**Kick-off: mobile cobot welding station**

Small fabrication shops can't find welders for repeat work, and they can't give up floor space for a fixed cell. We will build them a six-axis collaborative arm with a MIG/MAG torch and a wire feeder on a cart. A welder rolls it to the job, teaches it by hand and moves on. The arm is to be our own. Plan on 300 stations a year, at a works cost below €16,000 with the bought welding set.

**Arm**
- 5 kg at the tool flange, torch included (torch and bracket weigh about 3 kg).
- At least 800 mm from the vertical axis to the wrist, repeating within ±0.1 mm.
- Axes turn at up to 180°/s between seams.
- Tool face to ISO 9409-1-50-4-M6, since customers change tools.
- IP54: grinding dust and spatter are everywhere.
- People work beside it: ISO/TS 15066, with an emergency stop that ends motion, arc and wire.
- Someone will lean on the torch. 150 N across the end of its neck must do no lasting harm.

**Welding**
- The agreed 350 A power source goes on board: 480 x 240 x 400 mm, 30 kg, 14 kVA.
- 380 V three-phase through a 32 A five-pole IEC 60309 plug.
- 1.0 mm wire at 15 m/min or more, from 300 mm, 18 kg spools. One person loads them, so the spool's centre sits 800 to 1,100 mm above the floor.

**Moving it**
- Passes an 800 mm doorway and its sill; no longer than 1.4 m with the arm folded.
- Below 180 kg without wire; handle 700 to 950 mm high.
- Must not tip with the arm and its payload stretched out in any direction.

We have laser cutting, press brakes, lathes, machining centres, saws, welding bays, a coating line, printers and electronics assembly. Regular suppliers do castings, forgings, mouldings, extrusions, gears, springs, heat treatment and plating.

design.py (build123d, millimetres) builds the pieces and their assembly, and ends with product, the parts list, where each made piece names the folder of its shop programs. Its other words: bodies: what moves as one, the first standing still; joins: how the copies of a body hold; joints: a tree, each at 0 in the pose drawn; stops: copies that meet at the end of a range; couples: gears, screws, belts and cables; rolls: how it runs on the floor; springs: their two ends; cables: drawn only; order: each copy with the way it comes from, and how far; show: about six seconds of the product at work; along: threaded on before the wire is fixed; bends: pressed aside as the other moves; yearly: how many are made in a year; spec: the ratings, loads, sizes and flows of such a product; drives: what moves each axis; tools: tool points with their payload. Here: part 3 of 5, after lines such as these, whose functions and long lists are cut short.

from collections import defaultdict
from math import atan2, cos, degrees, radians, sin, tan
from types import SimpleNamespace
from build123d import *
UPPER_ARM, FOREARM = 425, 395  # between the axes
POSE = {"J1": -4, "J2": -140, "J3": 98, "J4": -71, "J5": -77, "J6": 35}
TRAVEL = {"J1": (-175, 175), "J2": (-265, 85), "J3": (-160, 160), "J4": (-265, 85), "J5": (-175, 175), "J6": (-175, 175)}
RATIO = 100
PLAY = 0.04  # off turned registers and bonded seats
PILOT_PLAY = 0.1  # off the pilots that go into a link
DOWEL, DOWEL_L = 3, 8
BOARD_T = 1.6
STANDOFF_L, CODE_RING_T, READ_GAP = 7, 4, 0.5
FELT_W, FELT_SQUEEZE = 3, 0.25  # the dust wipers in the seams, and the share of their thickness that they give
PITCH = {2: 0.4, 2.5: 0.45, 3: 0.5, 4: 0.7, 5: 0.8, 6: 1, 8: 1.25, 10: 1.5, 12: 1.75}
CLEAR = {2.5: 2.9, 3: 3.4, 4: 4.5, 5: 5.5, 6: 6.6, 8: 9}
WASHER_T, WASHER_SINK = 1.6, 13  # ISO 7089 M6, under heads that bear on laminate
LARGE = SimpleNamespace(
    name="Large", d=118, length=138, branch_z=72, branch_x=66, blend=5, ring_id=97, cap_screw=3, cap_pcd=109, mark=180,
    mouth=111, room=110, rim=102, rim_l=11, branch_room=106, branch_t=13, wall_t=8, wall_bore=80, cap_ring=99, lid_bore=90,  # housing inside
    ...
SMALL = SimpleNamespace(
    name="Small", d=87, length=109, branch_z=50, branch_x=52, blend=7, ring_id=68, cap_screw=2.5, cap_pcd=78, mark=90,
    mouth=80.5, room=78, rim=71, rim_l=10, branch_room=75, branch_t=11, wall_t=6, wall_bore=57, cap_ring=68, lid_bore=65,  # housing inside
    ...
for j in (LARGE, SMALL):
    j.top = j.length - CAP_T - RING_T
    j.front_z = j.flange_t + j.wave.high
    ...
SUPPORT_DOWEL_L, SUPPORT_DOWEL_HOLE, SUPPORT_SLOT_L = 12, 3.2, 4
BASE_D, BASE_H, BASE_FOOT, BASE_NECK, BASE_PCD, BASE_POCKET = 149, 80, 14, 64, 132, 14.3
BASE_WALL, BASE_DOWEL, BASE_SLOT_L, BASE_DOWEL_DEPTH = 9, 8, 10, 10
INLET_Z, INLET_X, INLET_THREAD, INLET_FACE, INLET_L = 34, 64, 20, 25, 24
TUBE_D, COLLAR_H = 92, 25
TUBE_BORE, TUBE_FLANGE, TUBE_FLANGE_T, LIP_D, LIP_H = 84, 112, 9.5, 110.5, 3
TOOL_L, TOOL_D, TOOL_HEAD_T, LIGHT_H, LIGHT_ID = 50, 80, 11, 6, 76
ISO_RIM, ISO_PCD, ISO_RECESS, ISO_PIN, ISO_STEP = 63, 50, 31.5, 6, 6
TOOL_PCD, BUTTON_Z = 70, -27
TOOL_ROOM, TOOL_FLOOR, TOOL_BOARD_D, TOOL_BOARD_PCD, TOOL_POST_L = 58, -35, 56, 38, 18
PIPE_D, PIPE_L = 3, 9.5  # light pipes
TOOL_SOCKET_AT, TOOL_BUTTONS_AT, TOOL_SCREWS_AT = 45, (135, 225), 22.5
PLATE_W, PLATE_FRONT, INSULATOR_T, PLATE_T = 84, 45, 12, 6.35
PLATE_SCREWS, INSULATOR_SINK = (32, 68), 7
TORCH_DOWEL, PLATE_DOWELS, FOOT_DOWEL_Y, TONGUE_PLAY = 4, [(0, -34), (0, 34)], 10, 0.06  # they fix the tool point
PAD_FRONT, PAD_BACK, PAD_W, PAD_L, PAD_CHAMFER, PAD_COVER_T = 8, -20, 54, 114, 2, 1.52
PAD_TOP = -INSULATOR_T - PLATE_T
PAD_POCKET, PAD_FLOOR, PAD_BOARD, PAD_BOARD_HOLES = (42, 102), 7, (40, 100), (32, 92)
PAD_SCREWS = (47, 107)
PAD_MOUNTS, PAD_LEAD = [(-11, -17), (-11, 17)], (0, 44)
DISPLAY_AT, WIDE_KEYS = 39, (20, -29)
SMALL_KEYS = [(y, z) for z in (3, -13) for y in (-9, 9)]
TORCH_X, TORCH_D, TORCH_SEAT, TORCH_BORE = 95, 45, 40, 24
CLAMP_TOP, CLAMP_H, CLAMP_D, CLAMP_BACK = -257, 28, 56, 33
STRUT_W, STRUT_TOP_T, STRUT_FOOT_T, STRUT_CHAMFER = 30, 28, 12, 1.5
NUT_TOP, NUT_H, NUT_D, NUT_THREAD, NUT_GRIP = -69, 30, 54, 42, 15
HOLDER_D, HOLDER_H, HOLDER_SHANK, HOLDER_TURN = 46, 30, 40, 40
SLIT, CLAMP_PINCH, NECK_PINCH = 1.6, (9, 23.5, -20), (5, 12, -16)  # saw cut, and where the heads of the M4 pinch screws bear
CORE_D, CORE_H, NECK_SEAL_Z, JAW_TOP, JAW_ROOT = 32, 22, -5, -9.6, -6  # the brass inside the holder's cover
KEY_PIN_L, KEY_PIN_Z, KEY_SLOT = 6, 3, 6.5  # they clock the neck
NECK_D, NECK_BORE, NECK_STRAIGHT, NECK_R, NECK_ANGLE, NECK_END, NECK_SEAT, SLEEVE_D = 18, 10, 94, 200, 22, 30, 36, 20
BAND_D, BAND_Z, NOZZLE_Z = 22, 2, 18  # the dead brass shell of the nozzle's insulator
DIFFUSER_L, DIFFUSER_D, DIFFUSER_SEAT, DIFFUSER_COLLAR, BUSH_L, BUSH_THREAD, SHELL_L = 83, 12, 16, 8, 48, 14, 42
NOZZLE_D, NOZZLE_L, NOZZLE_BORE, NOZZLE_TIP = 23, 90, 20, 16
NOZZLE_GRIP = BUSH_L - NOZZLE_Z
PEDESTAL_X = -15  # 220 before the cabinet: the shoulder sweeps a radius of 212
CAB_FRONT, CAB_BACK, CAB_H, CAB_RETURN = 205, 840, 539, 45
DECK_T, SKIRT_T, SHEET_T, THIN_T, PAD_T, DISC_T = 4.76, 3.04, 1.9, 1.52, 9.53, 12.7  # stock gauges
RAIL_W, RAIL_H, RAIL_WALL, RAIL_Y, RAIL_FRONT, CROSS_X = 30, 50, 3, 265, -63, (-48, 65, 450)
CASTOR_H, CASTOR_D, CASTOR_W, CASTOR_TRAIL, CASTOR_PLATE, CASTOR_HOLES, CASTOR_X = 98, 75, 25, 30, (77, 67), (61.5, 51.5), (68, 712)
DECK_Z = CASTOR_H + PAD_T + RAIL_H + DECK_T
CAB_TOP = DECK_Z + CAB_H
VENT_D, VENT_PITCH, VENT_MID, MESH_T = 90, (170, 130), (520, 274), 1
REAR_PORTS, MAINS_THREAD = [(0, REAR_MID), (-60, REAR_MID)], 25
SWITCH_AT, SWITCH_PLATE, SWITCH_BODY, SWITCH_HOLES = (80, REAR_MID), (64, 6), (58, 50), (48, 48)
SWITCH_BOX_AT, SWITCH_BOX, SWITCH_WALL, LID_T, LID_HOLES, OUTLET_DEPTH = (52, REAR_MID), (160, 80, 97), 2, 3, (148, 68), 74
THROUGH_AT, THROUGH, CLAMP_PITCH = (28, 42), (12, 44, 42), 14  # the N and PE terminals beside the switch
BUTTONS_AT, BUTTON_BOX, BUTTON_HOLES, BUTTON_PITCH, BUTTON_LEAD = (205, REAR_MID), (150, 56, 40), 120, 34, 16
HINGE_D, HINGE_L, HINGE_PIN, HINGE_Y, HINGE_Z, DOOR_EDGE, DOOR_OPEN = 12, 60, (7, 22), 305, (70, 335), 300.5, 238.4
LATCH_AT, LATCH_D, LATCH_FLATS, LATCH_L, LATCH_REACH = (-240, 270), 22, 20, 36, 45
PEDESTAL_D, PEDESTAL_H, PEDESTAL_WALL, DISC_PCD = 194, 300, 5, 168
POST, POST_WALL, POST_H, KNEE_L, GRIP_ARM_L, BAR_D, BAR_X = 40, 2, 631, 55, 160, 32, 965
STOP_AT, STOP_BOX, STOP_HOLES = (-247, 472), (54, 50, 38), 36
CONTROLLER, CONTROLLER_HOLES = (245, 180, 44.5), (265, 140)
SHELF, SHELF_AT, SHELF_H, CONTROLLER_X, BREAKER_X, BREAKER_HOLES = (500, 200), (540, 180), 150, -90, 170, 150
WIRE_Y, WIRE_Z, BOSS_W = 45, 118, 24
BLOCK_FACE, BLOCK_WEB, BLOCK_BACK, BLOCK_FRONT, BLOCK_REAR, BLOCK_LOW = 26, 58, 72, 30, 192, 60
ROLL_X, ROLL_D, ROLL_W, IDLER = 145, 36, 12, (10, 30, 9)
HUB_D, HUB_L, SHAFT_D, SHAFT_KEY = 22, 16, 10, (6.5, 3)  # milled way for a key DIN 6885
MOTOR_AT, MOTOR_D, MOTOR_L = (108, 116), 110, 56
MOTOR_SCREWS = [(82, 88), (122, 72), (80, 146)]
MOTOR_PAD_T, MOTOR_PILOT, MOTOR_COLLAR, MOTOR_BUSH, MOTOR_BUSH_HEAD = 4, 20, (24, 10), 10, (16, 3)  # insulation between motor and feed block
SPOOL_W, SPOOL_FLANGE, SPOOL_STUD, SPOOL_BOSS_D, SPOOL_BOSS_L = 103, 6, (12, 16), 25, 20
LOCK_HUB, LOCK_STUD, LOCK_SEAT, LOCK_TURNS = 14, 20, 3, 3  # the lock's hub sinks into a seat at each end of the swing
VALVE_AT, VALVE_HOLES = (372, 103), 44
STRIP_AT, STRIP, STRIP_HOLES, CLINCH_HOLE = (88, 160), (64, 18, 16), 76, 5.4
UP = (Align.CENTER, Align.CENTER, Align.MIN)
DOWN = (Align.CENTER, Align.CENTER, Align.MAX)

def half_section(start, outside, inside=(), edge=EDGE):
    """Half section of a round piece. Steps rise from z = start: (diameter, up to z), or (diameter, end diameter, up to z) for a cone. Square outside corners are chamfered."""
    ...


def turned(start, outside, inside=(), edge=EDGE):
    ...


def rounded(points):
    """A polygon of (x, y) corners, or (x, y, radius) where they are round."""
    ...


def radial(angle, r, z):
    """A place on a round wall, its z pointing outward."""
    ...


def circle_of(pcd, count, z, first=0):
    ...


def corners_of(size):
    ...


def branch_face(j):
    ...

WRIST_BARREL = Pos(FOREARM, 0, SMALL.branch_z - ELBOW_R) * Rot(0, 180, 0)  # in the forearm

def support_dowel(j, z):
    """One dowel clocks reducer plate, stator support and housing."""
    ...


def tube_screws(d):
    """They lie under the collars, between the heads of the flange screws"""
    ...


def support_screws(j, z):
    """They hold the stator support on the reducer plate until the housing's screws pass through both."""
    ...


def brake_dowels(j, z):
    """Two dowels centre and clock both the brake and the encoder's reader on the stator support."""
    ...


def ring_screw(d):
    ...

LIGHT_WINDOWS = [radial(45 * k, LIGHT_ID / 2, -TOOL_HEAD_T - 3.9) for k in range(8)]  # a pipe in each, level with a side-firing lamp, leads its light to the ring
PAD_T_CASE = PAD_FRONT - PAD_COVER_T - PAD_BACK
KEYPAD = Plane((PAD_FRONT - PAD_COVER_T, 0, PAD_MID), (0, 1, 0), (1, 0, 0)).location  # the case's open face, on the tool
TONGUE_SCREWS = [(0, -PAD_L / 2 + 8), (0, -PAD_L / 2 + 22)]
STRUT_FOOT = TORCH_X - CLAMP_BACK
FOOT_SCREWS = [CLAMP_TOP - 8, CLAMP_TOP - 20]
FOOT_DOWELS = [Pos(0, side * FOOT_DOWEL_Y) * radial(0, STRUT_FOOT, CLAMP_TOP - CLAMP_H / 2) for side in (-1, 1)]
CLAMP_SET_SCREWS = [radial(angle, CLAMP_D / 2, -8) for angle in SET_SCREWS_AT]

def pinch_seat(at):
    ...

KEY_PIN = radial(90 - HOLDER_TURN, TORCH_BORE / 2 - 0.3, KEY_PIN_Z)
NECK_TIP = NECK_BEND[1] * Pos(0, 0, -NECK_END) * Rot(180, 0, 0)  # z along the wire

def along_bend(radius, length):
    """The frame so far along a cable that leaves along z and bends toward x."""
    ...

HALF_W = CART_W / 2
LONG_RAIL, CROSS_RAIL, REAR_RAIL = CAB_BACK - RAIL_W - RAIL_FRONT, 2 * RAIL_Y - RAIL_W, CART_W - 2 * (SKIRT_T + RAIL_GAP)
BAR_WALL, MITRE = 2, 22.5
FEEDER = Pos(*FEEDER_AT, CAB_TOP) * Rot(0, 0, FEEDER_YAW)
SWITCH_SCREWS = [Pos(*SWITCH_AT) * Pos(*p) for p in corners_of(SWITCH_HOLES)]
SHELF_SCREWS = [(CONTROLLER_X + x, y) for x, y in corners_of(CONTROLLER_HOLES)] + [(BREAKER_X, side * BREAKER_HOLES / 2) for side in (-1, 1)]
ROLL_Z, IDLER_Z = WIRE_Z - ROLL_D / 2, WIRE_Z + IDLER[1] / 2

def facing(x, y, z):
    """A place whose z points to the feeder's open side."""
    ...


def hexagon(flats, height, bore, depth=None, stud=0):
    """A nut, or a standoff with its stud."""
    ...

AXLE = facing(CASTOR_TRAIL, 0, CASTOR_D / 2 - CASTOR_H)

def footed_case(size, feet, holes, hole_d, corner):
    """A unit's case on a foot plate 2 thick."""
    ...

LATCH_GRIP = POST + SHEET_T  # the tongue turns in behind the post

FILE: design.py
def make_latch_tongue():
    with BuildPart() as tongue:
        with BuildSketch(Plane.XY.offset(-LATCH_GRIP)):
            SlotCenterPoint((5 - LATCH_REACH / 2, 0), (0, 0), 20)
            Rectangle(8.1, 8.1, mode=Mode.SUBTRACT)
        extrude(amount=-4)
    return tongue.part


def make_switch_plate():
    with BuildPart() as plate:
        with BuildSketch():
            RectangleRounded(SWITCH_PLATE[0], SWITCH_PLATE[0], 4)
        extrude(amount=SWITCH_PLATE[1])
        Hole(8.1 / 2)
        with GridLocations(*SWITCH_HOLES, 2, 2):
            Hole(CLEAR[4] / 2)
    return plate.part


def make_switch_body():
    with BuildPart() as body:
        Box(SWITCH_BODY[0], SWITCH_BODY[0], 12, align=DOWN)
        Cylinder(SWITCH_BODY[0] / 2 - 1, SWITCH_BODY[1], align=DOWN)
        Hole(8.1 / 2, 20)
        with GridLocations(*SWITCH_HOLES, 2, 2):
            Hole(4 / 2, 12)
    return body.part


MAINS_OUTLET = Pos(*SWITCH_BOX_AT) * radial(0, SWITCH_BOX[0] / 2, -OUTLET_DEPTH)
LID_SCREWS = [Pos(*SWITCH_BOX_AT, -SWITCH_BOX[2]) * Pos(*p) * Rot(180, 0, 0) for p in corners_of(LID_HOLES)]


def switch_box_outline(inset=0):
    with BuildSketch() as shape:
        with Locations(SWITCH_BOX_AT):
            RectangleRounded(SWITCH_BOX[0] - 2 * inset, SWITCH_BOX[1] - 2 * inset, 5 - inset)
    return shape.sketch


def make_switch_box():
    """Drawn on the rear panel. The cord's gland passes through panel and floor, so no stripped core lies outside it."""
    with BuildPart() as box:
        extrude(switch_box_outline(), -SWITCH_BOX[2])
        with BuildSketch(Plane.XY.offset(-SWITCH_WALL)):
            add(switch_box_outline(SWITCH_WALL))
            with Locations(SWITCH_BOX_AT), GridLocations(*LID_HOLES, 2, 2):
                RectangleRounded(10, 10, 1, mode=Mode.SUBTRACT)
        extrude(amount=-SWITCH_BOX[2], mode=Mode.SUBTRACT)
        for places, d in (([REAR_PORTS[0], MAINS_OUTLET], MAINS_THREAD + 0.5), ([SWITCH_AT], 12), (SWITCH_SCREWS, CLEAR[4])):
            with Locations(*places):
                Hole(d / 2, SWITCH_WALL)
        with Locations(LID_SCREWS):
            Hole(4 / 2, 12)
    return box.part


def make_switch_lid():
    with BuildPart() as lid:
        with BuildSketch(Plane.XY.offset(-SWITCH_BOX[2])):
            add(switch_box_outline())
        extrude(amount=-LID_T)
        with Locations(LID_SCREWS):
            Hole(CLEAR[4] / 2, LID_T)
    return lid.part


def make_through_terminal():
    with BuildPart() as block:
        Box(*THROUGH, align=DOWN)
        with Locations((0, 0, -THROUGH[2])), GridLocations(0, 2 * CLAMP_PITCH, 1, 2):
            Hole(5 / 2, 8)
    return block.part


def make_switch_knob():
    with BuildPart() as knob:
        revolve(half_section(-18, [(8, SWITCH_PLATE[1] + 0.1), (38, 12)]), Axis.Z)
        with BuildSketch(Plane.XY.offset(12)):
            SlotOverall(44, 10)
        extrude(amount=20)
    return knob.part


def make_button_box():
    with BuildPart() as box:
        with BuildSketch():
            RectangleRounded(*BUTTON_BOX[:2], 6)
        extrude(amount=BUTTON_BOX[2])
        fillet(box.edges().group_by(Axis.Z)[-1], 3)
        Cylinder(BUTTON_LEAD / 2, 10, align=DOWN)
        with GridLocations(BUTTON_HOLES, 0, 2, 1):
            Hole(4 / 2, 10)
        with Locations((0, 0, BUTTON_BOX[2])), GridLocations(BUTTON_PITCH, 0, 4, 1):  # its buttons
            add(turned(0, [(24, 3), (18, 6)]))
        with Locations((0, -BUTTON_BOX[1] / 2, BUTTON_BOX[2] / 2)):  # RJ45
            Box(12, 30, 8.5, mode=Mode.SUBTRACT)
    return box.part


def make_controller():
    return footed_case(CONTROLLER, (CONTROLLER_HOLES[0] + 16, CONTROLLER[1] - 10), corners_of(CONTROLLER_HOLES), CLEAR[4], 3)


def make_breaker_box():
    return footed_case((110, 125, 95), (60, BREAKER_HOLES + 16), [(0, side * BREAKER_HOLES / 2) for side in (-1, 1)], CLEAR[4], 8)


def make_stop_box():
    with BuildPart() as box:
        with BuildSketch():
            RectangleRounded(*STOP_BOX[:2], 5)
        extrude(amount=STOP_BOX[2])
        fillet(box.edges().group_by(Axis.Z)[-1], 2)
        with BuildSketch():  # back flange
            RectangleRounded(STOP_BOX[0] + 4, STOP_BOX[1] + 4, 5)
        extrude(amount=4)
        with Locations((0, 0, 8)):  # raised plates on its sides
            Box(STOP_BOX[0] + 2, STOP_BOX[1] - 14, 17, align=UP)
        with BuildSketch(Plane.XY.offset(STOP_BOX[2] - 10)):  # the lid's seam
            RectangleRounded(*STOP_BOX[:2], 5)
            RectangleRounded(STOP_BOX[0] - 1, STOP_BOX[1] - 1, 4.5, mode=Mode.SUBTRACT)
        extrude(amount=0.6, mode=Mode.SUBTRACT)
        with GridLocations(STOP_HOLES, 0, 2, 1):
            Hole(4 / 2, 10)
        with Locations((0, 0, STOP_BOX[2])):
            Cylinder(12, 6, align=UP)
        with Locations((0, 0, STOP_BOX[2] + 6)):
            Hole(16.1 / 2, 16)
    return box.part


def make_stop_button():
    return turned(-6, [(16, 10), (22, 18), (22, 32, 21), (32, 29), (32, 26, 32)], [(0, 31), (16, 32)])


def make_stop_boot():
    ribs = [step for k in range(4) for step in ((12, 23 + 7 * k), (17 - k, 28 + 7 * k))]
    return turned(0, [(20, 21), *ribs], [(6, 49)])


def make_plug_body():
    return turned(-135, [(26, 38, -120), (44, -100), (46, 56, -52)], [(16, -110), (0, -52)])


def make_plug_sleeve():
    """IEC 60309, five poles, 32 A."""
    with BuildPart() as sleeve:
        revolve(half_section(-52, [(60, 68, -44), (68, -37), (63.4, 0)], [(0, -36), (57, 0)]), Axis.Z)
        with Locations((0, 32, -18)):  # key
            Box(5, 4, 36)
    return sleeve.part


def make_plug_pins():
    with BuildPart() as pins:
        with Locations(circle_of(30.3, 5, -36, 90)):
            Cylinder(3, 31, align=UP)
        with Locations((0, 30.3 / 2, -36)):  # earth
            Cylinder(4, 34, align=UP)
    return pins.part


def make_return_clamp():
    with BuildPart() as clamp:
        with BuildSketch():
            RectangleRounded(40, 44, 10)
            for angle, length in ((-8, 108), (38, 90)):
                with Locations(Rot(0, 0, -90 - angle) * Pos(length / 2, 0)):
                    SlotOverall(length, 7)
        extrude(amount=9)
        Cylinder(14, 24, align=UP)
    return clamp.part


def make_return_jaws():
    with BuildPart() as jaws:
        extrude(rounded([(-6, 22), (18, 22), (40, 58, 4), (24, 68, 4)]), 20)
    return jaws.part


def make_knob():
    with BuildPart() as knob:
        revolve(half_section(3.2, [(42, 5), (42, 30, 8), (28, 25, 22)], [(6, 12), (0, 22)]), Axis.Z)
        with Locations(circle_of(31, 8, 9)):
            Cylinder(3.5, 14, align=UP, mode=Mode.SUBTRACT)
    return knob.part


def make_feed_motor():
    """Disc motor with its gear case; drawn on its mounting face."""
    with BuildPart() as motor:
        with Locations(MOTOR_AT):
            add(turned(-MOTOR_L, [(60, 8 - MOTOR_L), (MOTOR_D - 12, MOTOR_D, 14 - MOTOR_L), (MOTOR_D, 0)], edge=2))
        with Locations((ROLL_X, ROLL_Z)):
            Cylinder((MOTOR_PILOT - PILOT_PLAY) / 2, 10, align=UP)
            Hole((SHAFT_D + 0.1) / 2, 20)
        with Locations(MOTOR_SCREWS):
            Hole(6 / 2, 13)
    return motor.part


ROLL_HEIGHT = BLOCK_BACK + MOTOR_PAD_T - WIRE_Y  # over the motor's face


def make_feed_shaft():
    top = ROLL_HEIGHT + HUB_L / 2 - 0.2
    with BuildPart() as shaft:
        revolve(half_section(-19.9, [(SHAFT_D, 10.1), (15, ROLL_HEIGHT - HUB_L / 2), (SHAFT_D - PLAY, top)], [(0, top - 12), (5, top)], edge=0.2), Axis.Z)
        with Locations((SHAFT_D / 2, 0, ROLL_HEIGHT)):  # key
            Box(2.6, 2.95, 12)
    return shaft.part


def thumb_screw(d, length, head_d, head_h):
    with BuildPart() as thumb:
        revolve(half_section(-length, [(d, 0), (head_d, head_h)]), Axis.Z)
        with Locations(circle_of(head_d + 2, 10, 3)):
            Cylinder(2.2, head_h, align=UP, mode=Mode.SUBTRACT)
    return thumb.part


def make_spool_hub():
    seat = SPOOL_FLANGE + SPOOL_W
    return turned(-SPOOL_STUD[1], [(SPOOL_STUD[0], 0), (80, SPOOL_FLANGE), (50, seat), (60, seat + 12)], [(0, seat + 4), (44, seat + 12)])


def make_spool_lock():
    with BuildPart() as knob:
        revolve(half_section(-LOCK_STUD, [(8, 0), (LOCK_HUB, 13), (30, 40, 16), (40, 26)]), Axis.Z)
        with Locations(circle_of(46, 7, 13)):
            Cylinder(6.5, 13, align=UP, mode=Mode.SUBTRACT)
    return knob.part


def make_tie_mount():
    with BuildPart() as mount:
        Box(15, 10, 8, align=DOWN)
        Hole(4 / 2)
        with Locations((0, 0, -4)), GridLocations(10, 0, 2, 1):  # eyes for the ties
            Box(2, 10, 5, mode=Mode.SUBTRACT)
    return mount.part


def make_terminal_strip():
    with BuildPart() as strip:
        add(footed_case(STRIP, (STRIP_HOLES + 10, STRIP[1] - 4), [(side * STRIP_HOLES / 2, 0) for side in (-1, 1)], CLEAR[4], 2))
        with Locations((0, 0, STRIP[2])), GridLocations(STRIP[0] / 8, 0, 8, 1):
            Box(6.5, STRIP[1], 12, mode=Mode.SUBTRACT)
    return strip.part


def make_rail_plug():
    with BuildPart() as plug:
        for inset, length in ((0, -4), (RAIL_WALL, 9)):
            with BuildSketch():
                RectangleRounded(RAIL_H - 2 * inset, RAIL_W - 2 * inset, RAIL_WALL + 1)
            extrude(amount=length)
    return plug.part


def make_gas_valve():
    with BuildPart() as valve:
        add(footed_case((44, 30, 42), (24, VALVE_HOLES + 12), [(0, side * VALVE_HOLES / 2) for side in (-1, 1)], CLEAR[4], 4))
        with Locations(radial(0, 0, 12)):
            Cylinder(5, 64)
        with Locations((0, 0, 42)):
            add(hexagon(10, 5, 4))
    return valve.part


TORCH_GUARD = Pos(TORCH_X, 0, NUT_TOP + 1.3) * Rot(0, 0, 90)
TORCH_GUARD_ROWS = [(Pos(0, 0, 11 * k), 38) for k in range(6)] + [(Pos(0, 0, 55) * along_bend(130, 14 * k), 27) for k in range(1, 8)]
FEEDER_GUARD = Pos(-152, WIRE_Y, WIRE_Z) * radial(180, 0, 0)
FEEDER_GUARD_ROWS = [(along_bend(90, 12 * k), 24) for k in range(9)]


# ---------------------------------------------------------------- Parts list
PIECES = {}
WHITE, BLUE, ORANGE, BLACK = "#f1f1f3 paint", "#0b55d4 paint", "#f0601c paint", "black paint"
ALUMINIUM, STEEL, SHEET_STEEL = "aluminium 6061-T6", "mild steel S235", "steel DC01"


def made(material, finish, *names, **words):
    for name in names:
        PIECES[name] = {"folder": name.lower().replace(" ", "_"), "material": material, "finish": finish, **words}


def bought(name, sold_as, material=None, finish=None, grams=None, threads=None, **words):
    given = {"material": material, "finish": finish, "grams": grams, "threads": threads}
    PIECES[name] = {"bought": sold_as, **{k: v for k, v in given.items() if v}, **words}


def spot(frame, x=0, y=0, z=0):
    return [round(v, 4) for v in (frame * Pos(x, y, z)).position]


def way(frame, x=0, y=0, z=1):
    return [round(v, 7) for v in ((frame * Pos(x, y, z)).position - frame.position).normalized()]


def threads(d, depth, *mouths, male=False, pitch=None):
    return [{"male": male, "d": d, "pitch": pitch or PITCH[d], "from": spot(at), "to": spot(at, z=-depth)} for at in mouths or [Pos()]]


FLIP = Rot(180, 0, 0)
made("aluminium A356", WHITE, "Large housing", "Small housing", "Forearm")  # heat treated to T6 before they are milled: their threads hold the gears
made(ALUMINIUM, WHITE, "Base", "Upper tube")
made("rubber EPDM", "#8b909b plastic", "Collar")
made(ALUMINIUM, "aluminium", "Tube end", "Tool head", "Tool flange", "Torch clamp", "Feed block", "Pressure lever")
made("acrylic", "#dfeee6 plastic", "Light ring")
made("FR4", "green", "Tool board", "Keypad board")
made("phenolic laminate", "black plastic", "Insulator", "Block foot", "Holder cover", "Feeder foot", "Motor insulator", "Motor bush", "Roll hub")

made("phenolic laminate", "black plastic", "Torch body", threads=threads(NUT_THREAD, NUT_GRIP - 4, Pos(0, 0, NUT_TOP - NUT_H + NUT_GRIP), male=True, pitch=1.5))
made(ALUMINIUM, BLACK, "Keypad case")
made("aluminium 5052-H32", BLACK, "Mount plate", "Keypad cover")
made("aluminium 5052-H32", "aluminium", "Fascia")
made(ALUMINIUM, "#ff7414 paint", "Torch strut")
made("brass C360", "brass", "Neck holder", "Outlet guide", "Tension cup")
made("brass C360", "brass", "Diffuser", threads=threads(12, 12, Pos(0, 0, -4), male=True) + threads(BUSH_THREAD, BUSH_L - DIFFUSER_COLLAR - 4, Pos(0, 0, BUSH_L), male=True, pitch=1.5))
made("copper CuCr1Zr", "copper", "Neck", threads=threads(12, 18, NECK_TIP))  # bent soft, then hardened
made("copper", "copper", "Nozzle", threads=threads(NOZZLE_BORE, NOZZLE_GRIP, FLIP, pitch=1))
made(STEEL, WHITE, "Deck", "Skirt", "Long rail", "Cross rail", "Rear rail", "Top rail", "Castor pad", "Pedestal", "Pedestal ring", "Adapter disc", "Handle post", "Handle knee", "Handle arm", "Handle bar")
made(SHEET_STEEL, WHITE, "Cabinet hood", "Side panel", "Rear panel", "Rear door", "Shelf", "Handle end")
made(SHEET_STEEL, BLUE, "Feeder side", "Feeder hoop", "Feeder tie", "Control box")
made(STEEL, BLUE, "Feeder floor", "Foot tab", "Feeder grip", "Spool lug", "Spool arm", "Spool boss")
made("steel C45", "steel", "Feed roll", "Inlet guide")
made("steel C45", "zinc steel", "Swing bolt")

for j in (LARGE, SMALL):
    n, grams = j.name, iter(j.grams)
    made(ALUMINIUM, WHITE, f"{n} cap")
    made(ALUMINIUM, ORANGE, f"{n} cap ring")
    made(ALUMINIUM, "aluminium", f"{n} output flange", f"{n} reducer plate", f"{n} stator support")
    made("stainless steel 304", "stainless steel", f"{n} output shaft")
    made("alloy steel 42CrMo4", "steel", f"{n} rotor shaft")
    made("FR4", "green", f"{n} drive board")
    reducer = f"strain wave reducer, {j.gear} with crossed roller bearing, {RATIO} to 1, {j.rated} N m, momentary {j.push} N m"
    bought(f"{n} flexspline", reducer, "alloy steel", "bright steel", next(grams))
    bought(f"{n} roller outer ring", reducer, "bearing steel", "grey steel", next(grams))
    bought(f"{n} roller inner ring", reducer, "bearing steel", "bright steel", next(grams), threads(j.screw, 8, *circle_of(j.spline_pcd, j.screws, j.inner_z)))
    bought(f"{n} circular spline", reducer, "alloy steel", "grey steel", next(grams))
    bought(f"{n} wave generator", reducer, "alloy steel", "blackened steel", next(grams))
    bought(f"{n} flexible bearing", reducer, "bearing steel", "bright steel", next(grams))
    bought(f"{n} roller seal", reducer, "rubber NBR", "black rubber")
    motor = f"frameless torque motor {j.stator} x {j.stack}, bore {j.rotor_bore}, {j.motor_nm} N m at 3000 rpm, 48 V"
    bought(f"{n} stator", motor, "laminated silicon steel", "steel", next(grams))
    bought(f"{n} windings", motor, "copper, potted", "copper", next(grams))
    bought(f"{n} rotor", motor, "steel ring with neodymium magnets", "nickel", next(grams))
    brake = f"spring-applied brake, slim hollow type, {j.brake_nm} N m, 24 V 8 W, {j.brake_d} x {j.brake_t}"
    bought(f"{n} brake", brake, "steel", "blackened steel", next(grams), threads(3, 7, *circle_of(j.brake_pcd, 3, j.brake_z + j.brake_t, 30)))
    bought(f"{n} brake disc", brake, "steel", "grey steel", next(grams))
    encoder = f"dual magnetic encoder {j.brake_d}, two rings on set-screw hubs and reader, absolute 19 bit, 5 V"
    bought(f"{n} encoder reader", encoder, "FR4", "green", j.brake_d // 5)
    for ring, bore in (("motor", j.code_seat), ("output", j.ring_seat)):
        bought(f"{n} {ring} code ring", encoder, "steel", "dark grey plastic", j.code_d - bore // 2 - 6, threads(2, (j.code_d - bore) / 2, ring_screw(j.code_d)))
    for end, size, weight in (("front", j.front, 24), ("rear", j.rear, 15 if j is LARGE else 7), ("steady", j.steady, 6 if j is LARGE else 3)):
        for ring, share in (("inner", 0.3), ("outer", 0.7)):
            if size == SMALL.front:
                bought(f"{n} {end} bearing {ring}", "BEARING 6804")
            else:
                bought(f"{n} {end} bearing {ring}", "thin section bearing {} x {} x {}, radial, sealed".format(*size), "bearing steel", "bright steel", round(share * weight, 1))
    bought(f"{n} wave washer", f"wave spring washer for bearing {j.wave.sold_for}, {j.wave.d} x {j.wave.bore} x {j.wave.t}, {j.wave.newtons} N", "spring steel", "bright steel", flexible=True)
    bought(f"{n} circlip", f"shaft circlip DIN 471 {j.cam_seat} x {j.clip.t}, groove {j.clip.groove} x {j.clip.slot}", "spring steel", "blackened steel", flexible=True)
    bought(f"{n} snap ring", f"shaft snap ring WR {j.rear[0]}, groove {j.snap.groove} x {j.snap.slot}", "spring steel", "blackened steel", flexible=True)
    bought(f"{n} shaft seal", "shaft seal {} x {} x {}".format(*j.seal), "rubber NBR", "black rubber")
    bought(f"{n} seam seal", f"self-adhesive wool felt strip {FELT_W} x {j.felt}, off the roll, greased", "felt", "dark grey plastic")
    bought(f"{n} cap seal", f"ORING {j.cap_ring}x1.5")

for name, (height, stud) in {"Board standoff": (STANDOFF_L, 12), "Tool standoff": (TOOL_POST_L, 6)}.items():
    bought(name, f"hexagon standoff M3 x {height} + {stud}, male and female", "brass", "brass", None, threads(3, stud, male=True) + threads(3, 5.5, Pos(0, 0, height)))
INLET = "push-pull hybrid connector M20, 2 poles 30 A and 4 signal, keyed, sunk socket and moulded plug"
bought("Base socket", INLET, "brass", "nickel", 30, threads(INLET_THREAD, 12, male=True, pitch=1.5))
bought("Base plug", INLET, "TPU", "black plastic", 20)
bought("Light pipe", f"rigid round light pipe {PIPE_D} x {PIPE_L}, polished ends", "acrylic", "clear")
bought("Keypad gland", "cable gland M8", "PA6", "black plastic", 2, threads(8, 6, male=True))
bought("Teach button", "screw-in push button M12 x 1, momentary, 24 V 0.1 A", "stainless steel", "dark grey plastic", 9, threads(12, 13, male=True, pitch=1))
bought("Tool socket", "circular connector M8 A, 8 pins, 30 V 1.5 A, with angled plug", "brass", "black plastic", 12, threads(8, 10, male=True, pitch=1))
bought("Display", "OLED display module 24 x 17, 3.3 V", "glass", "#56586a plastic", 3)
bought("Record key", "sealed key switch 26 x 12, violet cap", "PBT", "#5a2be0 plastic", 2)
bought("Weld key", "sealed key switch 26 x 12, blue cap", "PBT", "#1d43e0 plastic", 2)
bought("Small key", "sealed key switch 13 x 11, grey cap", "PBT", "#aab2c4 plastic", 1)
bought("Contact tip", "MIG contact tip M6 x 28, 1.0 mm wire", "copper", "copper", 9, threads(6, 7, male=True))
BUSH = "MIG nozzle insulator 350 A, glass-filled silicone thermoset for 400 C, moulded into a threaded brass shell"
bought("Nozzle bush", BUSH, "glass-filled thermoset", "black plastic", 8, threads(BUSH_THREAD, BUSH_L - DIFFUSER_COLLAR - 4, Pos(0, 0, BUSH_L), pitch=1.5))
bought("Bush shell", BUSH, "brass", "brass", 26, threads(NOZZLE_BORE, SHELL_L - NOZZLE_Z, Pos(0, 0, SHELL_L), male=True, pitch=1))
bought("Neck seal", "ORING 18x1.5")
bought("Neck sleeve", "heat-shrink sleeve, 1 mm wall, 200 C", "silicone rubber", "black rubber")
HOSE = "MIG torch cable 350 A, 2.4 m, with liner, union nut, spring guards and Euro plug"
bought("Torch cable boot", HOSE, "PA6", "black plastic", 160, threads(12, 12, Pos(0, 0, CLAMP_TOP - CLAMP_H + HOLDER_SHANK), male=True))
bought("Torch nut", HOSE, "aluminium", "aluminium", 80, threads(NUT_THREAD, NUT_GRIP, FLIP, pitch=1.5))
bought("Torch cable guard", HOSE, "spring steel", "chrome", 45, flexible=True)
bought("Euro plug", HOSE, "PA6", "black plastic", 190, threads(30, 12, FLIP, pitch=2))
bought("Plug ferrule", HOSE, "aluminium", "chrome", 15)
bought("Plug cable guard", HOSE, "spring steel", "chrome", 25)
SOCKET = "Euro central torch socket, 400 A"
bought("Torch socket", SOCKET, "brass", "brass", 150, threads(12, 14, male=True) + threads(30, 12, Pos(0, 0, 36), male=True, pitch=2))
bought("Socket collar", SOCKET, "PA6", "#c2275f plastic", 10)
CASTOR = "low swivel castor with brake, 75 x 25 PU tyre, 98 high, 75 kg"
bought("Castor plate", CASTOR, "zinc steel", "zinc steel", 153)
bought("Castor fork", CASTOR, "zinc steel", "zinc steel", 271)
bought("Castor hub", CASTOR, "PA6", "grey plastic", 45)
bought("Castor tyre", CASTOR, "polyurethane", "#c8742c plastic", 42)
WELDER = "MIG/MAG inverter power source 350 A, 380 V three-phase 14 kVA, with cooling fan and two angled twist-lock plugs 35-50"
bought("Power source", WELDER, "steel", "#101c55 paint", 30000)
bought("Welding plug", WELDER, "brass", "black rubber", 170)
bought("Controller", "robot controller 245 x 180 x 44.5, 100-240 V in, 48 V out, fused 25 A, with brake chopper and safety relay", "steel", "zinc steel", 2500)
bought("Button box", "robot button box, 24 V: enable, reset, start and stop, with RJ45 socket for pendant or laptop", "ABS", "white plastic", 220, threads(4, 10, *(Pos(side * BUTTON_HOLES / 2, 0) * FLIP for side in (-1, 1))))
ISOLATOR = "enclosed main isolating switch 32 A, three poles with N and PE terminals, IP65 box 160 x 80 x 100 for mounting behind a panel, plate 64 x 64"
bought("Switch box", ISOLATOR, "PC V0", "light grey plastic", 170, threads(4, 12, *LID_SCREWS))
bought("Switch lid", ISOLATOR, "PC V0", "light grey plastic", 45)
bought("Neutral terminal", ISOLATOR, "PA6 V0", "blue plastic", 25)
bought("Earth terminal", ISOLATOR, "PA6 V0", "green plastic", 25)
bought("Switch plate", ISOLATOR, "ABS", "grey plastic", 20)
bought("Switch body", ISOLATOR, "PA6", "black plastic", 144, threads(4, 12, *(Pos(*p) for p in corners_of(SWITCH_HOLES))))
bought("Switch knob", ISOLATOR, "PA6", "black plastic", 16)
for name, grams in (("Hinge pin", 32), ("Hinge sleeve", 19)):
    bought(name, "weld-on lift-off hinge 12 x 60, two steel halves, 7 mm pin", STEEL, WHITE, grams)
LATCH = "quarter-turn cabinet latch with wing knob, grip 42"
bought("Latch housing", LATCH, "zinc", "black paint", 55, threads(LATCH_D, LATCH_L, male=True, pitch=1.5))
bought("Latch nut", LATCH, "steel", "zinc steel", 9, threads(LATCH_D, 5, Pos(0, 0, 5), pitch=1.5))
bought("Latch wing", LATCH, "zinc", "black paint", 80, threads(6, 14, Pos(0, 0, -LATCH_GRIP - 3.8) * FLIP))
bought("Latch tongue", LATCH, "steel", "zinc steel", 30)
bought("Breaker box", "enclosed breakers 3 x 25 A and 10 A with 40 A safety contactor, 380 V", "PC", "light grey plastic", 1100)
STOP = "emergency stop station 54 x 50, 32 mm head, 2 NC"
bought("Stop box", STOP, "PC", "#f6c80e plastic", 80, threads(4, 10, *(Pos(side * STOP_HOLES / 2, 0) * FLIP for side in (-1, 1))))
bought("Stop button", STOP, "PC", "#d81e24 plastic", 15)
bought("Stop boot", STOP, "PA6", "black plastic", 8)
PLUG = "industrial plug IEC 60309, 5 poles, 32 A, red for 380 V"
bought("Plug body", PLUG, "PA6", "white plastic", 170)
bought("Plug sleeve", PLUG, "PA6", "#d81e24 plastic", 50)
bought("Plug pins", PLUG, "brass", "brass", 40)
bought("Return clamp", "welding return clamp 400 A", "steel", "black paint", 230)
bought("Return jaws", "welding return clamp 400 A", "copper", "#1c48b8 plastic", 150)
bought("Grommet", "rubber grommet for a 50 mm hole, 40 mm bore, 2 mm sheet", "rubber", "black rubber")
bought("Rivet nut", "blind rivet nut M6, thin head, steel", "steel", "zinc steel", 4, threads(6, 14))
bought("Lock nut", "ISO7040 M6")
bought("Washer", "ISO7089 M6")
bought("Clinch nut", "CLINCH M4")
bought("Rail plug", "ribbed insert for box tube 50 x 30 x 3", "LDPE", "black plastic")
for name, high, grams in (("Side mesh", 492, 276), ("Door mesh", 362, 203)):
    bought(name, f"woven steel wire mesh, 0.5 mm wire, 2 mm openings, cut to 442 x {high}", "steel", WHITE, grams)
bought("Terminal strip", "barrier terminal strip, 8 ways, 15 A", "PA6", "black plastic")
bought("Mains gland", "cable gland M25 x 1.5 with strain relief", "PA6", "black plastic", None, threads(MAINS_THREAD, 10, male=True, pitch=1.5))
bought("Gland nut", "gland lock nut M25 x 1.5", "PA6", "black plastic", None, threads(MAINS_THREAD, 6, Pos(0, 0, 6), pitch=1.5))
bought("Earth lug", "bare ring terminal 6 mm2, M6", "copper, tinned", "tin")
bought("Current lug", "bare ring terminal 50 mm2, M10", "copper, tinned", "tin", 16.5)
POT = "potentiometer 5 k, 2 W, 24 mm, knurled spindle"
bought("Potentiometer spindle", POT, "steel", "bright steel")
bought("Potentiometer", POT, "steel", "zinc steel", 25, threads(10, 5.4, Pos(0, 0, 5.4), male=True, pitch=0.75))
bought("Knob", "skirted control knob 42 mm, push-on, 6 mm shaft", "ABS", "black plastic", 14)
bought("Panel nut", "bush nut M10 x 0.75", "brass", "nickel", None, threads(10, 2, Pos(0, 0, 2), pitch=0.75))
bought("Trigger plug", "two-pole circular connector 12 mm, socket with its plug, 5 A", "zinc", "nickel", None, threads(12, 10, male=True, pitch=1))
bought("Trigger nut", "bush nut M12 x 1", "brass", "nickel", None, threads(12, 3, Pos(0, 0, 3), pitch=1))
bought("Inch button", "push button 7 mm, momentary, 1 A", "brass", "black plastic", 5, threads(7, 7, Pos(0, 0, 7), male=True, pitch=0.75))
bought("Button nut", "bush nut M7 x 0.75", "brass", "nickel", None, threads(7, 2, Pos(0, 0, 2), pitch=0.75))
FEED = "DC gear motor for wire feed, disc type, 24 V 80 W, 180 rpm, 4 N m"
bought("Feed motor", FEED, "aluminium", "aluminium", 1900, threads(6, 13, *(Pos(*p) for p in MOTOR_SCREWS)))
bought("Feed shaft", FEED, "steel", "bright steel", 40, threads(5, 12, Pos(0, 0, ROLL_HEIGHT + HUB_L / 2 - 0.2)))
bought("Roll screw", "knurled thumb screw M5 x 10, steel stud in a 28 mm plastic head", "steel", "black plastic", 12, threads(5, 10, male=True))
bought("Tension nut", "DIN466 M5")
bought("Swing pivot", "shoulder screw 6 x 12, M5, ISO 7379, 12.9", "alloy steel", "blackened steel", 7, threads(5, 9.5, male=True))
bought("Tie mount", "cable tie mount with M4 insert, 15 x 10", "PA6", "black plastic", 2, threads(4, 8))
bought("Pivot screw", "shoulder screw 8 x 12, M6, ISO 7379, 12.9", "alloy steel", "blackened steel", 12, threads(6, 11, male=True))
for name in ("Idler screw", "Spool pivot"):
    bought(name, "shoulder screw 10 x 10, M8, ISO 7379, 12.9", "alloy steel", "blackened steel", 20, threads(8, 13, male=True))
bought("Idler spacer", "shim ring DIN 988, 10 x 16 x 1", "steel", "steel")
bought("Idler inner", "BEARING 6200")
bought("Idler outer", "BEARING 6200")
made("spring steel", "steel", "Tension spring")
bought("Spool hub", "wire spool hub 50 x 103 on a steel spindle with stud M12, with drag brake and nut", "PA6", "black plastic", 300, threads(*SPOOL_STUD, male=True))
bought("Spool lock", f"star knob 40 mm with steel stud M8 x {LOCK_STUD}", "steel", "black plastic", 35, threads(8, LOCK_STUD, male=True))
bought("Gas valve", "solenoid gas valve 24 V 6 W, 2/2", "brass", "black plastic", 160)

# ---------------------------------------------------------------- Places, bodies, joins and order
PLACES, BODIES, JOINS = defaultdict(list), defaultdict(list, cart=[]), []
JOINTS, COUPLES, DRIVES, CABLES = [], [], [], []


def place(name, body, *frames):
    """Sets copies of a piece on a body and gives their names."""
    copies = [f"{name}-{len(PLACES[name]) + k + 1}" for k in range(len(frames))]
    PLACES[name] += frames
    BODIES[body] += copies
    return copies


def put(steps, copies, source=(0, 0, 1), travel=60, **words):
    steps.append({"put": copies, "from": list(source), "travel": travel, **words} if any("put" in s for s in steps) else {"put": copies})
    return copies


def put_group(steps, name, own, source, travel):
    steps.append({"group": name, "steps": own})
    put(steps, [f"@{name}"], source, travel)


def join(how, these, those):
    JOINS.extend([a, b, how] for a in these for b in those)


def fasten(steps, body, d, length, frames, standard="ISO4762", singly=False, travel=None, washers=False):
    """Every screw is set with medium thread locker; those in the arm are of grade 12.9."""
    if washers:
        put(steps, place("Washer", body, *frames), way(frames[0]), 15)
        frames = [at * Pos(0, 0, WASHER_T) for at in frames]
    name = {"ISO4762": "Cap screw", "ISO7380": "Button screw", "ISO10642": "Countersunk screw", "ISO4026": "Set screw"}[standard] + f" M{d}x{length}"
    bought(name, f"{standard} M{d}x{length}", finish="blackened steel" if standard == "ISO4026" else "zinc steel")
    for together in [[at] for at in frames] if singly else [frames]:
        put(steps, place(name, body, *together), way(frames[0]), travel or length + 5)


def dowel(steps, body, into, frame, d=DOWEL, length=DOWEL_L):
    bought(f"Dowel {d}x{length}", f"ISO2338 {d}x{length}")
    copy = put(steps, place(f"Dowel {d}x{length}", body, frame * Pos(0, 0, -length / 2)), way(frame), length)
    join("press", copy, into)
    return copy


def hinge(name, on, moves, frame, **words):
    JOINTS.append({"name": name, "type": "hinge", "on": on, "moves": moves, "at": spot(frame), "axis": way(frame), **words})


# ---- Cart
ORDER, DECK = [], Pos(0, 0, DECK_Z)
BELOW, BEHIND = (0, 0, -1), (1, 0, 0)
rails = Pos(0, 0, DECK_Z - DECK_T - RAIL_H / 2)
deck = put(ORDER, place("Deck", "cart", DECK))
long_rails = put(ORDER, place("Long rail", "cart", *(rails * Pos(RAIL_FRONT, side * RAIL_Y) * radial(0, 0, 0) for side in (-1, 1))), BELOW)
cross_rails = put(ORDER, place("Cross rail", "cart", *(rails * Pos(x, 0) * radial(90, RAIL_W / 2 - RAIL_Y, 0) for x in CROSS_X)), BELOW)
rear_rail = put(ORDER, place("Rear rail", "cart", rails * Pos(CAB_BACK - RAIL_W / 2, 0) * radial(90, -REAR_RAIL / 2, 0)), BELOW)
join("weld", long_rails, deck + cross_rails + rear_rail)
join("weld", deck, cross_rails + rear_rail)
CASTORS = [Pos(x, side * RAIL_Y, CASTOR_H) for side in (-1, 1) for x in CASTOR_X]
for k, at in enumerate(CASTORS):
    join("weld", put(ORDER, place("Castor pad", "cart", at), BELOW), [long_rails[k // 2]])
join("weld", put(ORDER, place("Skirt", "cart", DECK * Pos(0, 0, -DECK_T)), BELOW), deck)
PEDESTAL = DECK * Pos(PEDESTAL_X, 0)
pedestal = put(ORDER, place("Pedestal", "cart", PEDESTAL))
join("weld", pedestal, deck + put(ORDER, place("Pedestal ring", "cart", PEDESTAL * Pos(0, 0, PEDESTAL_H - DISC_T))))
SHELF_TOP = DECK * Pos(*SHELF_AT, SHELF_H)
shelf = put(ORDER, place("Shelf", "cart", SHELF_TOP))
join("weld", shelf, deck)
join("press", put(ORDER, place("Clinch nut", "cart", *(SHELF_TOP * Pos(*p, -SHEET_T) * FLIP for p in SHELF_SCREWS)), BELOW, 20), shelf)
posts, handle_arms = [], []
for side in (-1, 1):
    foot = DECK * Pos(CAB_BACK - POST / 2, side * (HALF_W - POST / 2))
    knee_at = foot * Pos(0, 0, POST_H) * Rot(0, 2 * MITRE, 0)
    arm_at = knee_at * Pos(0, 0, KNEE_L) * Rot(0, 2 * MITRE, 0)
    posts += put(ORDER, place("Handle post", "cart", foot))
    knee = put(ORDER, place("Handle knee", "cart", knee_at))
    handle_arms += put(ORDER, place("Handle arm", "cart", arm_at), BEHIND)
    join("weld", posts[-1:], deck + knee)
    join("weld", handle_arms[-1:], knee + put(ORDER, place("Handle end", "cart", arm_at * Pos(0, 0, GRIP_ARM_L)), BEHIND))
join("weld", put(ORDER, place("Handle bar", "cart", Pos(BAR_X, POST - HALF_W, arm_at.position.Z) * Rot(-90, 0, 0))), handle_arms)
top_rail = put(ORDER, place("Top rail", "cart", Pos(CAB_BACK - POST / 2, 0) * radial(90, POST - HALF_W, CAB_TOP - SHEET_T - POST / 2)), BEHIND)
join("weld", top_rail, posts)
hood = put(ORDER, place("Cabinet hood", "cart", DECK), travel=40)
join("weld", hood, deck + posts + top_rail)
for side, y, mesh_y, post in zip((-1, 1), (SHEET_T - HALF_W, HALF_W), (SHEET_T + MESH_T - HALF_W, HALF_W - SHEET_T), posts):
    flank = []
    panel = put(flank, place("Side panel", "cart", facing(0, y, DECK_Z)))
    join("weld", put(flank, place("Side mesh", "cart", facing(0, mesh_y, DECK_Z)), (0, -side, 0)), panel)
    put_group(ORDER, "near side panel" if side < 0 else "far side panel", flank, (0, side, 0), 60)
    join("weld", panel, deck + hood + [post])
DOOR, REAR = (DECK * Plane.YZ.offset(x).location for x in (CAB_BACK, CAB_BACK + 1))
HINGES = [DECK * Pos(CAB_BACK + HINGE_D / 2 + 0.1, HINGE_Y, z) for z in HINGE_Z]
join("weld", put(ORDER, place("Hinge pin", "cart", *HINGES), BEHIND), posts[1:])
for rail, at in zip(long_rails, PLACES["Long rail"]):
    ORDER.append({"put": place("Rail plug", "cart", at), "path": [[-10, 0, 0], [0, 0, -70]]})
    join("press", ORDER[-1]["put"], [rail])
WHEELS = []
for k, at in enumerate(CASTORS, 1):
    tyre = place("Castor tyre", f"wheel {k}", at * AXLE)
    put(ORDER, place("Castor plate", "cart", at) + place("Castor fork", f"fork {k}", at) + place("Castor hub", f"wheel {k}", at * AXLE) + tyre, BELOW)
    fasten(ORDER, "cart", 8, 10, [at * Pos(*p, -2.5) * FLIP for p in corners_of(CASTOR_HOLES)], "ISO7380", singly=True)
    WHEELS.append([f"wheel {k}", *tyre])
ARM = PEDESTAL * Pos(0, 0, PEDESTAL_H)
disc = put(ORDER, place("Adapter disc", "cart", ARM))
fasten(ORDER, "cart", 6, 20, [ARM * at for at in circle_of(DISC_PCD, 8, 0)], "ISO10642")
for at in circle_of(BASE_PCD, 2, 0, 90):
    dowel(ORDER, "cart", disc, ARM * at, BASE_DOWEL, 16)

# ---- Arm: for each axis the frame of its housing and of its output, and the links that carry them
LINKS = ["cart", "shoulder", "upper arm", "forearm", "wrist 1", "wrist 2", "tool"]
CASE, OUT = {}, {1: ARM * Pos(0, 0, BASE_H)}
CASE[1] = OUT[1] * Rot(0, 0, 90 + POSE["J1"])
OUT[2] = CASE[1] * branch_face(LARGE)
CASE[2] = OUT[2] * Rot(0, 0, 90 - POSE["J2"])
CASE[3] = CASE[2] * Pos(UPPER_ARM, 0) * Rot(0, 0, 180)
OUT[3] = CASE[3] * Rot(0, 0, 180 - POSE["J3"])
CASE[4] = OUT[3] * WRIST_BARREL
OUT[4] = CASE[4] * Rot(0, 0, 270 + POSE["J4"])
CASE[5] = OUT[4] * branch_face(SMALL).inverse()
OUT[5] = CASE[5] * Rot(0, 0, 180 + POSE["J5"])
CASE[6] = OUT[5] * branch_face(SMALL).inverse()
OUT[6] = CASE[6] * Rot(0, 0, 180 + POSE["J6"])
MODULE = {k: LARGE if k <= 3 else SMALL for k in CASE}
CASE_LINK = {k: LINKS[k if k <= 2 else k - 1] for k in CASE}
OUT_LINK = {k: LINKS[k - 1 if k <= 2 else k] for k in CASE}


def build_module(steps, k, link):
    """Builds the drive of axis k on the link that its output carries."""
    j, case, out, axis = MODULE[k], CASE[k], OUT[k], f"J{k}"
    fixed, driven, spinning, up = CASE_LINK[k], OUT_LINK[k], f"{axis} rotor", way(case)

    def part(name, body, z=0):
        return place(f"{j.name} {name}", body, (out if body == driven else case) * Pos(0, 0, z))

    def on(into, copies):
        return put(into, copies, up, j.length)

    def under(into, copies):
        return put(into, copies, way(case, z=-1), j.length)

    def code(name, body, z, seat):
        on(steps, part(name, body, z))
        fasten(steps, body, 2, 5, [PLACES[f"{j.name} {name}"][-1] * ring_screw(seat - PLAY / 2) * Pos(0, 0, 5)], "ISO4026", travel=j.d / 2)

    dowel(steps, driven, link, out * j.dowel)
    output = []
    flange = put(output, part("output flange", driven))
    join("press", on(output, part("output shaft", driven)), flange)
    felt = part("seam seal", driven, j.felt_z)
    output.append({"put": felt, "in_place": "wound"})
    join("glue", felt, flange)
    put_group(steps, f"{axis} output", output, up, 20)
    on(steps, part("wave washer", driven, j.flange_t))
    flex = part("flexspline", driven)
    on(steps, flex + part("roller outer ring", driven) + part("roller seal", driven, j.outer_z - j.gear_seal[2]) + part("roller inner ring", fixed) + part("circular spline", fixed))
    fasten(steps, driven, j.screw, j.out_screw_l, [out * at for at in circle_of(j.pcd, j.screws, j.outer_z, j.half_step)])
    # The rotor is built aside, its front bearing pressed on by the inner ring. That bearing's outer ring slides on the wave washer,
    # so the rotor comes out again with the reducer plate, and frees the output screws.
    runner = []
    shaft = put(runner, part("rotor shaft", spinning))
    rotor = under(runner, part("rotor", spinning))
    steady = on(runner, part("steady bearing outer", spinning, j.steady_z) + part("steady bearing inner", driven, j.steady_z))
    join("glue", rotor + steady[:1], shaft)
    sealed = []
    plate = put(sealed, part("reducer plate", fixed))
    join("press", on(sealed, part("shaft seal", fixed, j.plate_z - j.seal[2])), plate)
    dowel(sealed, fixed, plate, case * support_dowel(j, j.plate_z + 1.5), length=SUPPORT_DOWEL_L)
    put_group(runner, f"{axis} plate", sealed, way(case, z=-1), j.length)
    cam, wave = part("wave generator", spinning), part("flexible bearing", spinning)
    under(runner, cam + wave)
    join("glue", cam, shaft)  # retaining compound fills the play on seat and flat; the peak torque shears it with 0.2 MPa at most
    under(runner, part("circlip", spinning, j.cam_z - j.clip.t))
    front = under(runner, part("front bearing outer", driven, j.front_z) + part("front bearing inner", spinning, j.front_z))
    join("press", front[1:], shaft)
    put_group(steps, f"{axis} runner", runner, up, j.length)
    fasten(steps, fixed, j.screw, j.mount_screw_l, [case * at for at in circle_of(j.spline_pcd, j.screws, j.plate_z - j.screw - 0.5)])
    wound = []
    support, stator = put(wound, part("stator support", fixed)), part("stator", fixed)
    under(wound, stator + part("windings", fixed))
    join("glue", stator, support)
    for at in brake_dowels(j, j.brake_z + j.brake_t / 2):
        dowel(wound, fixed, support, case * at, length=j.brake_t + DOWEL_L)
    put_group(steps, f"{axis} stator", wound, up, j.length)
    fasten(steps, fixed, j.support_screw, 8, [case * at for at in support_screws(j, j.wall_z - j.support_screw - 0.2)], travel=j.length)
    # The rear bearing locates the rotor both ways against the gear's thrust of 120 N (wrist 64 N): its inner ring is bonded between
    # shoulder and snap ring with a compound that a puller parts, and the brake's screws clamp its outer ring on the support's lip.
    rear = on(steps, part("rear bearing outer", fixed, j.rear_z) + part("rear bearing inner", spinning, j.rear_z))
    on(steps, part("snap ring", spinning, j.brake_z))
    brake = on(steps, part("brake", fixed) + part("brake disc", spinning))
    join("glue", rear[1:] + brake[1:], shaft)  # the lining floats on the bonded hub
    fasten(steps, fixed, 3, j.brake_t + 6, [case * at for at in circle_of(j.brake_pcd, 3, j.brake_z + j.brake_t, 90)])
    code("motor code ring", spinning, j.code_z, j.code_seat)
    on(steps, part("encoder reader", fixed))
    code("output code ring", driven, j.tube_z - CODE_RING_T, j.ring_seat)
    on(steps, place("Board standoff", fixed, *(case * at for at in circle_of(j.brake_pcd, 3, j.reader_z + BOARD_T, 30))))
    sense = FLIP if k in (2, 3) else Pos()
    # The ranges are the bare arm's; the controller also keeps arm and torch off the cart and each other, and within the torch cable's reach
    hinge(axis, LINKS[k - 1], LINKS[k], case * sense, range=[end - POSE[axis] for end in TRAVEL[axis]])
    hinge(spinning, fixed, spinning, case * sense)
    COUPLES.append({"follows": spinning, "drive": axis, "ratio": RATIO if k <= 2 else -RATIO, "between": wave + flex, "unit": True})
    DRIVES.append({"joint": axis, "by": stator + rotor, "rated": j.rated, "peak": j.peak, "speed": 180, "brake": True})


def close_module(steps, k):
    """Screws the drive of axis k to its housing's ring wall, then fits the board and the cap. The board is plugged up above the mouth, and its leads' loops sink back beside the motor."""
    j, case, body = MODULE[k], CASE[k], CASE_LINK[k]
    fasten(steps, body, j.screw, j.mount_screw_l, [case * at for at in circle_of(j.mount_pcd, j.screws, j.wall_z + j.wall_t, j.half_step)])
    put(steps, place(f"{j.name} drive board", body, case * Pos(0, 0, j.board_z)), way(case), 30)
    fasten(steps, body, 3, 6, [case * at for at in circle_of(j.brake_pcd, 3, j.board_z + BOARD_T, 30)])
    lid = []
    put(lid, place(f"{j.name} cap", body, case))
    put(lid, place(f"{j.name} cap seal", body, case * Pos(0, 0, j.top - 2.5)), way(case, z=-1), 10)
    put_group(steps, f"J{k} cap", lid, way(case), 20)
    put(steps, place(f"{j.name} cap ring", body, case), way(case), 10)
    fasten(steps, body, j.cap_screw, 10, [case * at for at in circle_of(j.cap_pcd, 4, j.length, 45)], "ISO10642")


def large_housing(steps, k):
    return put(steps, place("Large housing", CASE_LINK[k], CASE[k]))


base, BASE_INLET = put(ORDER, place("Base", "cart", ARM)), ARM * radial(0, INLET_X, INLET_Z)
fasten(ORDER, "cart", 8, 25, [ARM * at for at in circle_of(BASE_PCD, 4, BASE_FOOT, 45)], travel=BASE_H + 20)
put(ORDER, place("Base socket", "cart", BASE_INLET) + place("Base plug", "cart", BASE_INLET), BEHIND, 40)
build_module(ORDER, 1, base)
shoulder, upper_arm, elbow = [], [], []
link = large_housing(shoulder, 1)
put_group(ORDER, "shoulder", shoulder, way(CASE[1]), LARGE.length)
close_module(ORDER, 1)
build_module(ORDER, 2, link)
TUBE_ENDS = [CASE[k] * branch_face(LARGE) for k in (2, 3)]
for k, steps, end in zip((2, 3), (upper_arm, elbow), TUBE_ENDS):
    dowel(steps, "upper arm", large_housing(steps, k), end * LARGE.dowel)
    put(steps, place("Tube end", "upper arm", end), way(end), 20)
    fasten(steps, "upper arm", 4, 16, [end * at for at in circle_of(LARGE.pcd, LARGE.screws, TUBE_FLANGE_T, LARGE.half_step)])
put(upper_arm, place("Upper tube", "upper arm", TUBE_ENDS[0]), way(TUBE_ENDS[0]), 30)
put_group(upper_arm, "elbow", elbow, way(TUBE_ENDS[0]), 30)
for at in (end * screw_at for end in TUBE_ENDS for screw_at in tube_screws(TUBE_D)):  # 150 N m ask 590 N of the worst
    fasten(upper_arm, "upper arm", 4, 10, [at], "ISO10642")
upper_arm.append({"put": place("Collar", "upper arm", *TUBE_ENDS), "in_place": "opened"})  # they wait on the tube, and are stretched over the screw heads now
put_group(ORDER, "upper arm", upper_arm, way(CASE[2]), LARGE.length)
close_module(ORDER, 2)
for k, name, frame in ((3, "Forearm", OUT[3]), (4, "Small housing", CASE[5]), (5, "Small housing", CASE[6]), (6, "Tool head", OUT[6])):
    limb = []
    link = put(limb, place(name, OUT_LINK[k], frame))
    build_module(limb, k, link)
    put_group(ORDER, f"J{k} drive", limb, way(CASE[k], z=-1), MODULE[k].length)
    close_module(ORDER, k)
FLANGE = OUT[6]
end, TOOL = [], FLANGE * Pos(0, 0, -TOOL_L)
tool_flange = put(end, place("Tool flange", "tool", FLANGE))
for at in (FLANGE * window * Pos(0, 0, -PIPE_L - 0.1) for window in LIGHT_WINDOWS):
    join("glue", put(end, place("Light pipe", "tool", at), way(at), 15), tool_flange)
put(end, place("Tool standoff", "tool", *(FLANGE * at for at in circle_of(TOOL_BOARD_PCD, 3, TOOL_FLOOR, 60))), way(TOOL))
TOOL_PLUG = FLANGE * radial(TOOL_SOCKET_AT, TOOL_D / 2 - 1.5, BUTTON_Z) * Rot(0, 0, 160)
put(end, place("Tool socket", "tool", TOOL_PLUG), way(TOOL_PLUG), 20)
for at in (FLANGE * radial(angle, TOOL_D / 2 - 1.5, BUTTON_Z) for angle in TOOL_BUTTONS_AT):
    put(end, place("Teach button", "tool", at), way(at), 20)
put(end, place("Tool board", "tool", FLANGE * Pos(0, 0, TOOL_FLOOR + TOOL_POST_L)), way(TOOL))
fasten(end, "tool", 3, 6, [FLANGE * at for at in circle_of(TOOL_BOARD_PCD, 3, TOOL_FLOOR + TOOL_POST_L + BOARD_T, 60)])
join("glue", put(end, place("Light ring", "tool", FLANGE), way(TOOL)), tool_flange)  # the bond seals the light windows
OUTWARD = way(TOOL, z=-1)
put_group(ORDER, "tool end", end, OUTWARD, 30)
fasten(ORDER, "tool", 3, 30, [FLANGE * at * FLIP for at in circle_of(TOOL_PCD, 8, ISO_STEP - TOOL_L + 9, TOOL_SCREWS_AT)])

# ---- Keypad bracket and torch
dowel(ORDER, "tool", tool_flange, TOOL * Pos(ISO_PCD / 2, 0) * FLIP, ISO_PIN, 12)
insulator = put(ORDER, place("Insulator", "tool", TOOL), OUTWARD)
for p in PLATE_DOWELS:
    dowel(ORDER, "tool", insulator, TOOL * Pos(*p, -INSULATOR_T) * FLIP, TORCH_DOWEL, 12)
fasten(ORDER, "tool", 6, 16, [TOOL * at * FLIP for at in circle_of(ISO_PCD, 4, INSULATOR_SINK - INSULATOR_T, 45)], "ISO7380", washers=True)
pad, keys, PAD = [], [], TOOL * KEYPAD
put(pad, place("Keypad case", "tool", PAD))
key_board, on_board = put(keys, place("Keypad board", "tool", PAD * Pos(0, 0, -PAD_FLOOR))), PAD * Pos(0, 0, BOARD_T - PAD_FLOOR)
for name, places in (("Display", [(0, DISPLAY_AT)]), ("Record key", [(0, WIDE_KEYS[0])]), ("Weld key", [(0, WIDE_KEYS[1])]), ("Small key", SMALL_KEYS)):
    join("solder", put(keys, place(name, "tool", *(on_board * Pos(*p) for p in places)), way(PAD)), key_board)
put_group(pad, "keys", keys, way(PAD), 30)
fasten(pad, "tool", 2.5, 6, [on_board * Pos(*p) for p in corners_of(PAD_BOARD_HOLES)], "ISO7380")
put(pad, place("Keypad cover", "tool", PAD), way(PAD))
fasten(pad, "tool", 2.5, 6, [PAD * Pos(*p, PAD_COVER_T) for p in corners_of(PAD_SCREWS)], "ISO7380")
PAD_GLAND = PAD * Pos(*PAD_LEAD, -PAD_T_CASE) * FLIP
put(pad, place("Keypad gland", "tool", PAD_GLAND), way(PAD_GLAND))
put(pad, place("Mount plate", "tool", TOOL * Pos(0, 0, -INSULATOR_T)), way(TOOL))
fasten(pad, "tool", 6, 16, [TOOL * Pos(*p, -INSULATOR_T) for p in PAD_MOUNTS], "ISO10642")
put_group(ORDER, "keypad", pad, OUTWARD, 30)
fasten(ORDER, "tool", 5, 18, [TOOL * Pos(*p, PAD_TOP) * FLIP for p in corners_of(PLATE_SCREWS)], "ISO7380")
strut = put(ORDER, place("Torch strut", "tool", TOOL), way(TOOL, -1, 0, 0), 70)
fasten(ORDER, "tool", 6, 18, [PAD * Pos(*p, -PAD_T_CASE) * FLIP for p in TONGUE_SCREWS], "ISO7380")
TORCH = TOOL * Pos(TORCH_X, 0)
for at in FOOT_DOWELS:
    dowel(ORDER, "tool", strut, TOOL * at, TORCH_DOWEL, 12)
clamp = put(ORDER, place("Torch clamp", "tool", TORCH * Pos(0, 0, CLAMP_TOP)), way(TOOL, 1, 0, 0))
fasten(ORDER, "tool", 5, 20, [TOOL * radial(0, STRUT_FOOT - STRUT_FOOT_T, z) * FLIP for z in FOOT_SCREWS], "ISO7380")
torch_body = put(ORDER, place("Torch body", "tool", TORCH), way(TOOL))
for at in CLAMP_SET_SCREWS:
    fasten(ORDER, "tool", 6, 10, [TORCH * Pos(0, 0, CLAMP_TOP) * at], "ISO4026")
fasten(ORDER, "tool", 4, 16, [TORCH * Pos(0, 0, CLAMP_TOP) * pinch_seat(CLAMP_PINCH)])
join("clamp", clamp, torch_body)
keyed, HOLDER = [], TORCH * Pos(0, 0, CLAMP_TOP - CLAMP_H) * Rot(0, 0, HOLDER_TURN)
holder = put(keyed, place("Neck holder", "tool", HOLDER))
dowel(keyed, "tool", holder, HOLDER * KEY_PIN * Pos(0, 0, -KEY_PIN_L / 2), TORCH_DOWEL, KEY_PIN_L)

put(keyed, place("Neck seal", "tool", HOLDER * Pos(0, 0, NECK_SEAL_Z)), OUTWARD, 25)
put_group(ORDER, "neck holder", keyed, OUTWARD, 60)
join("glue", holder, torch_body + put(ORDER, place("Holder cover", "tool", HOLDER), OUTWARD))  # the jaws stay free of glue
guard = place("Torch cable guard", "tool", TOOL * TORCH_GUARD)
put(ORDER, place("Torch cable boot", "tool", TORCH) + place("Torch nut", "tool", TORCH * Pos(0, 0, NUT_TOP - NUT_H)) + guard, way(TOOL), 200)
NECK = HOLDER * Pos(0, 0, NECK_SEAT - HOLDER_H) * Rot(0, 0, -HOLDER_TURN)
sleeved = []
neck, sleeve = put(sleeved, place("Neck", "tool", NECK)), place("Neck sleeve", "tool", NECK)
sleeved.append({"put": sleeve, "along": neck[0]})
join("press", sleeve, neck)  # shrunk on
put_group(ORDER, "neck", sleeved, OUTWARD, 60)
fasten(ORDER, "tool", 4, 12, [HOLDER * pinch_seat(NECK_PINCH)], travel=30)  # live, so it lies deep in the cover; its 3 kN press the jaws on the neck with 12 kN
join("clamp", holder, neck)
put(ORDER, place("Diffuser", "tool", NECK * NECK_TIP), way(NECK * NECK_TIP))
put(ORDER, place("Contact tip", "tool", NECK * NECK_TIP * Pos(0, 0, DIFFUSER_L)), way(NECK * NECK_TIP))
put(ORDER, place("Nozzle bush", "tool", NECK * NECK_TIP) + place("Bush shell", "tool", NECK * NECK_TIP), way(NECK * NECK_TIP), 120)
NOZZLE = NECK * NECK_TIP * Pos(0, 0, NOZZLE_Z)
put(ORDER, place("Nozzle", "tool", NOZZLE), way(NOZZLE), 100)

# ---- Wire feeder
feeder, NEAR, FAR, AHEAD = [], way(FEEDER, 0, -1, 0), way(FEEDER, 0, 1, 0), way(FEEDER, -1, 0, 0)
floor = put(feeder, place("Feeder floor", "cart", FEEDER))
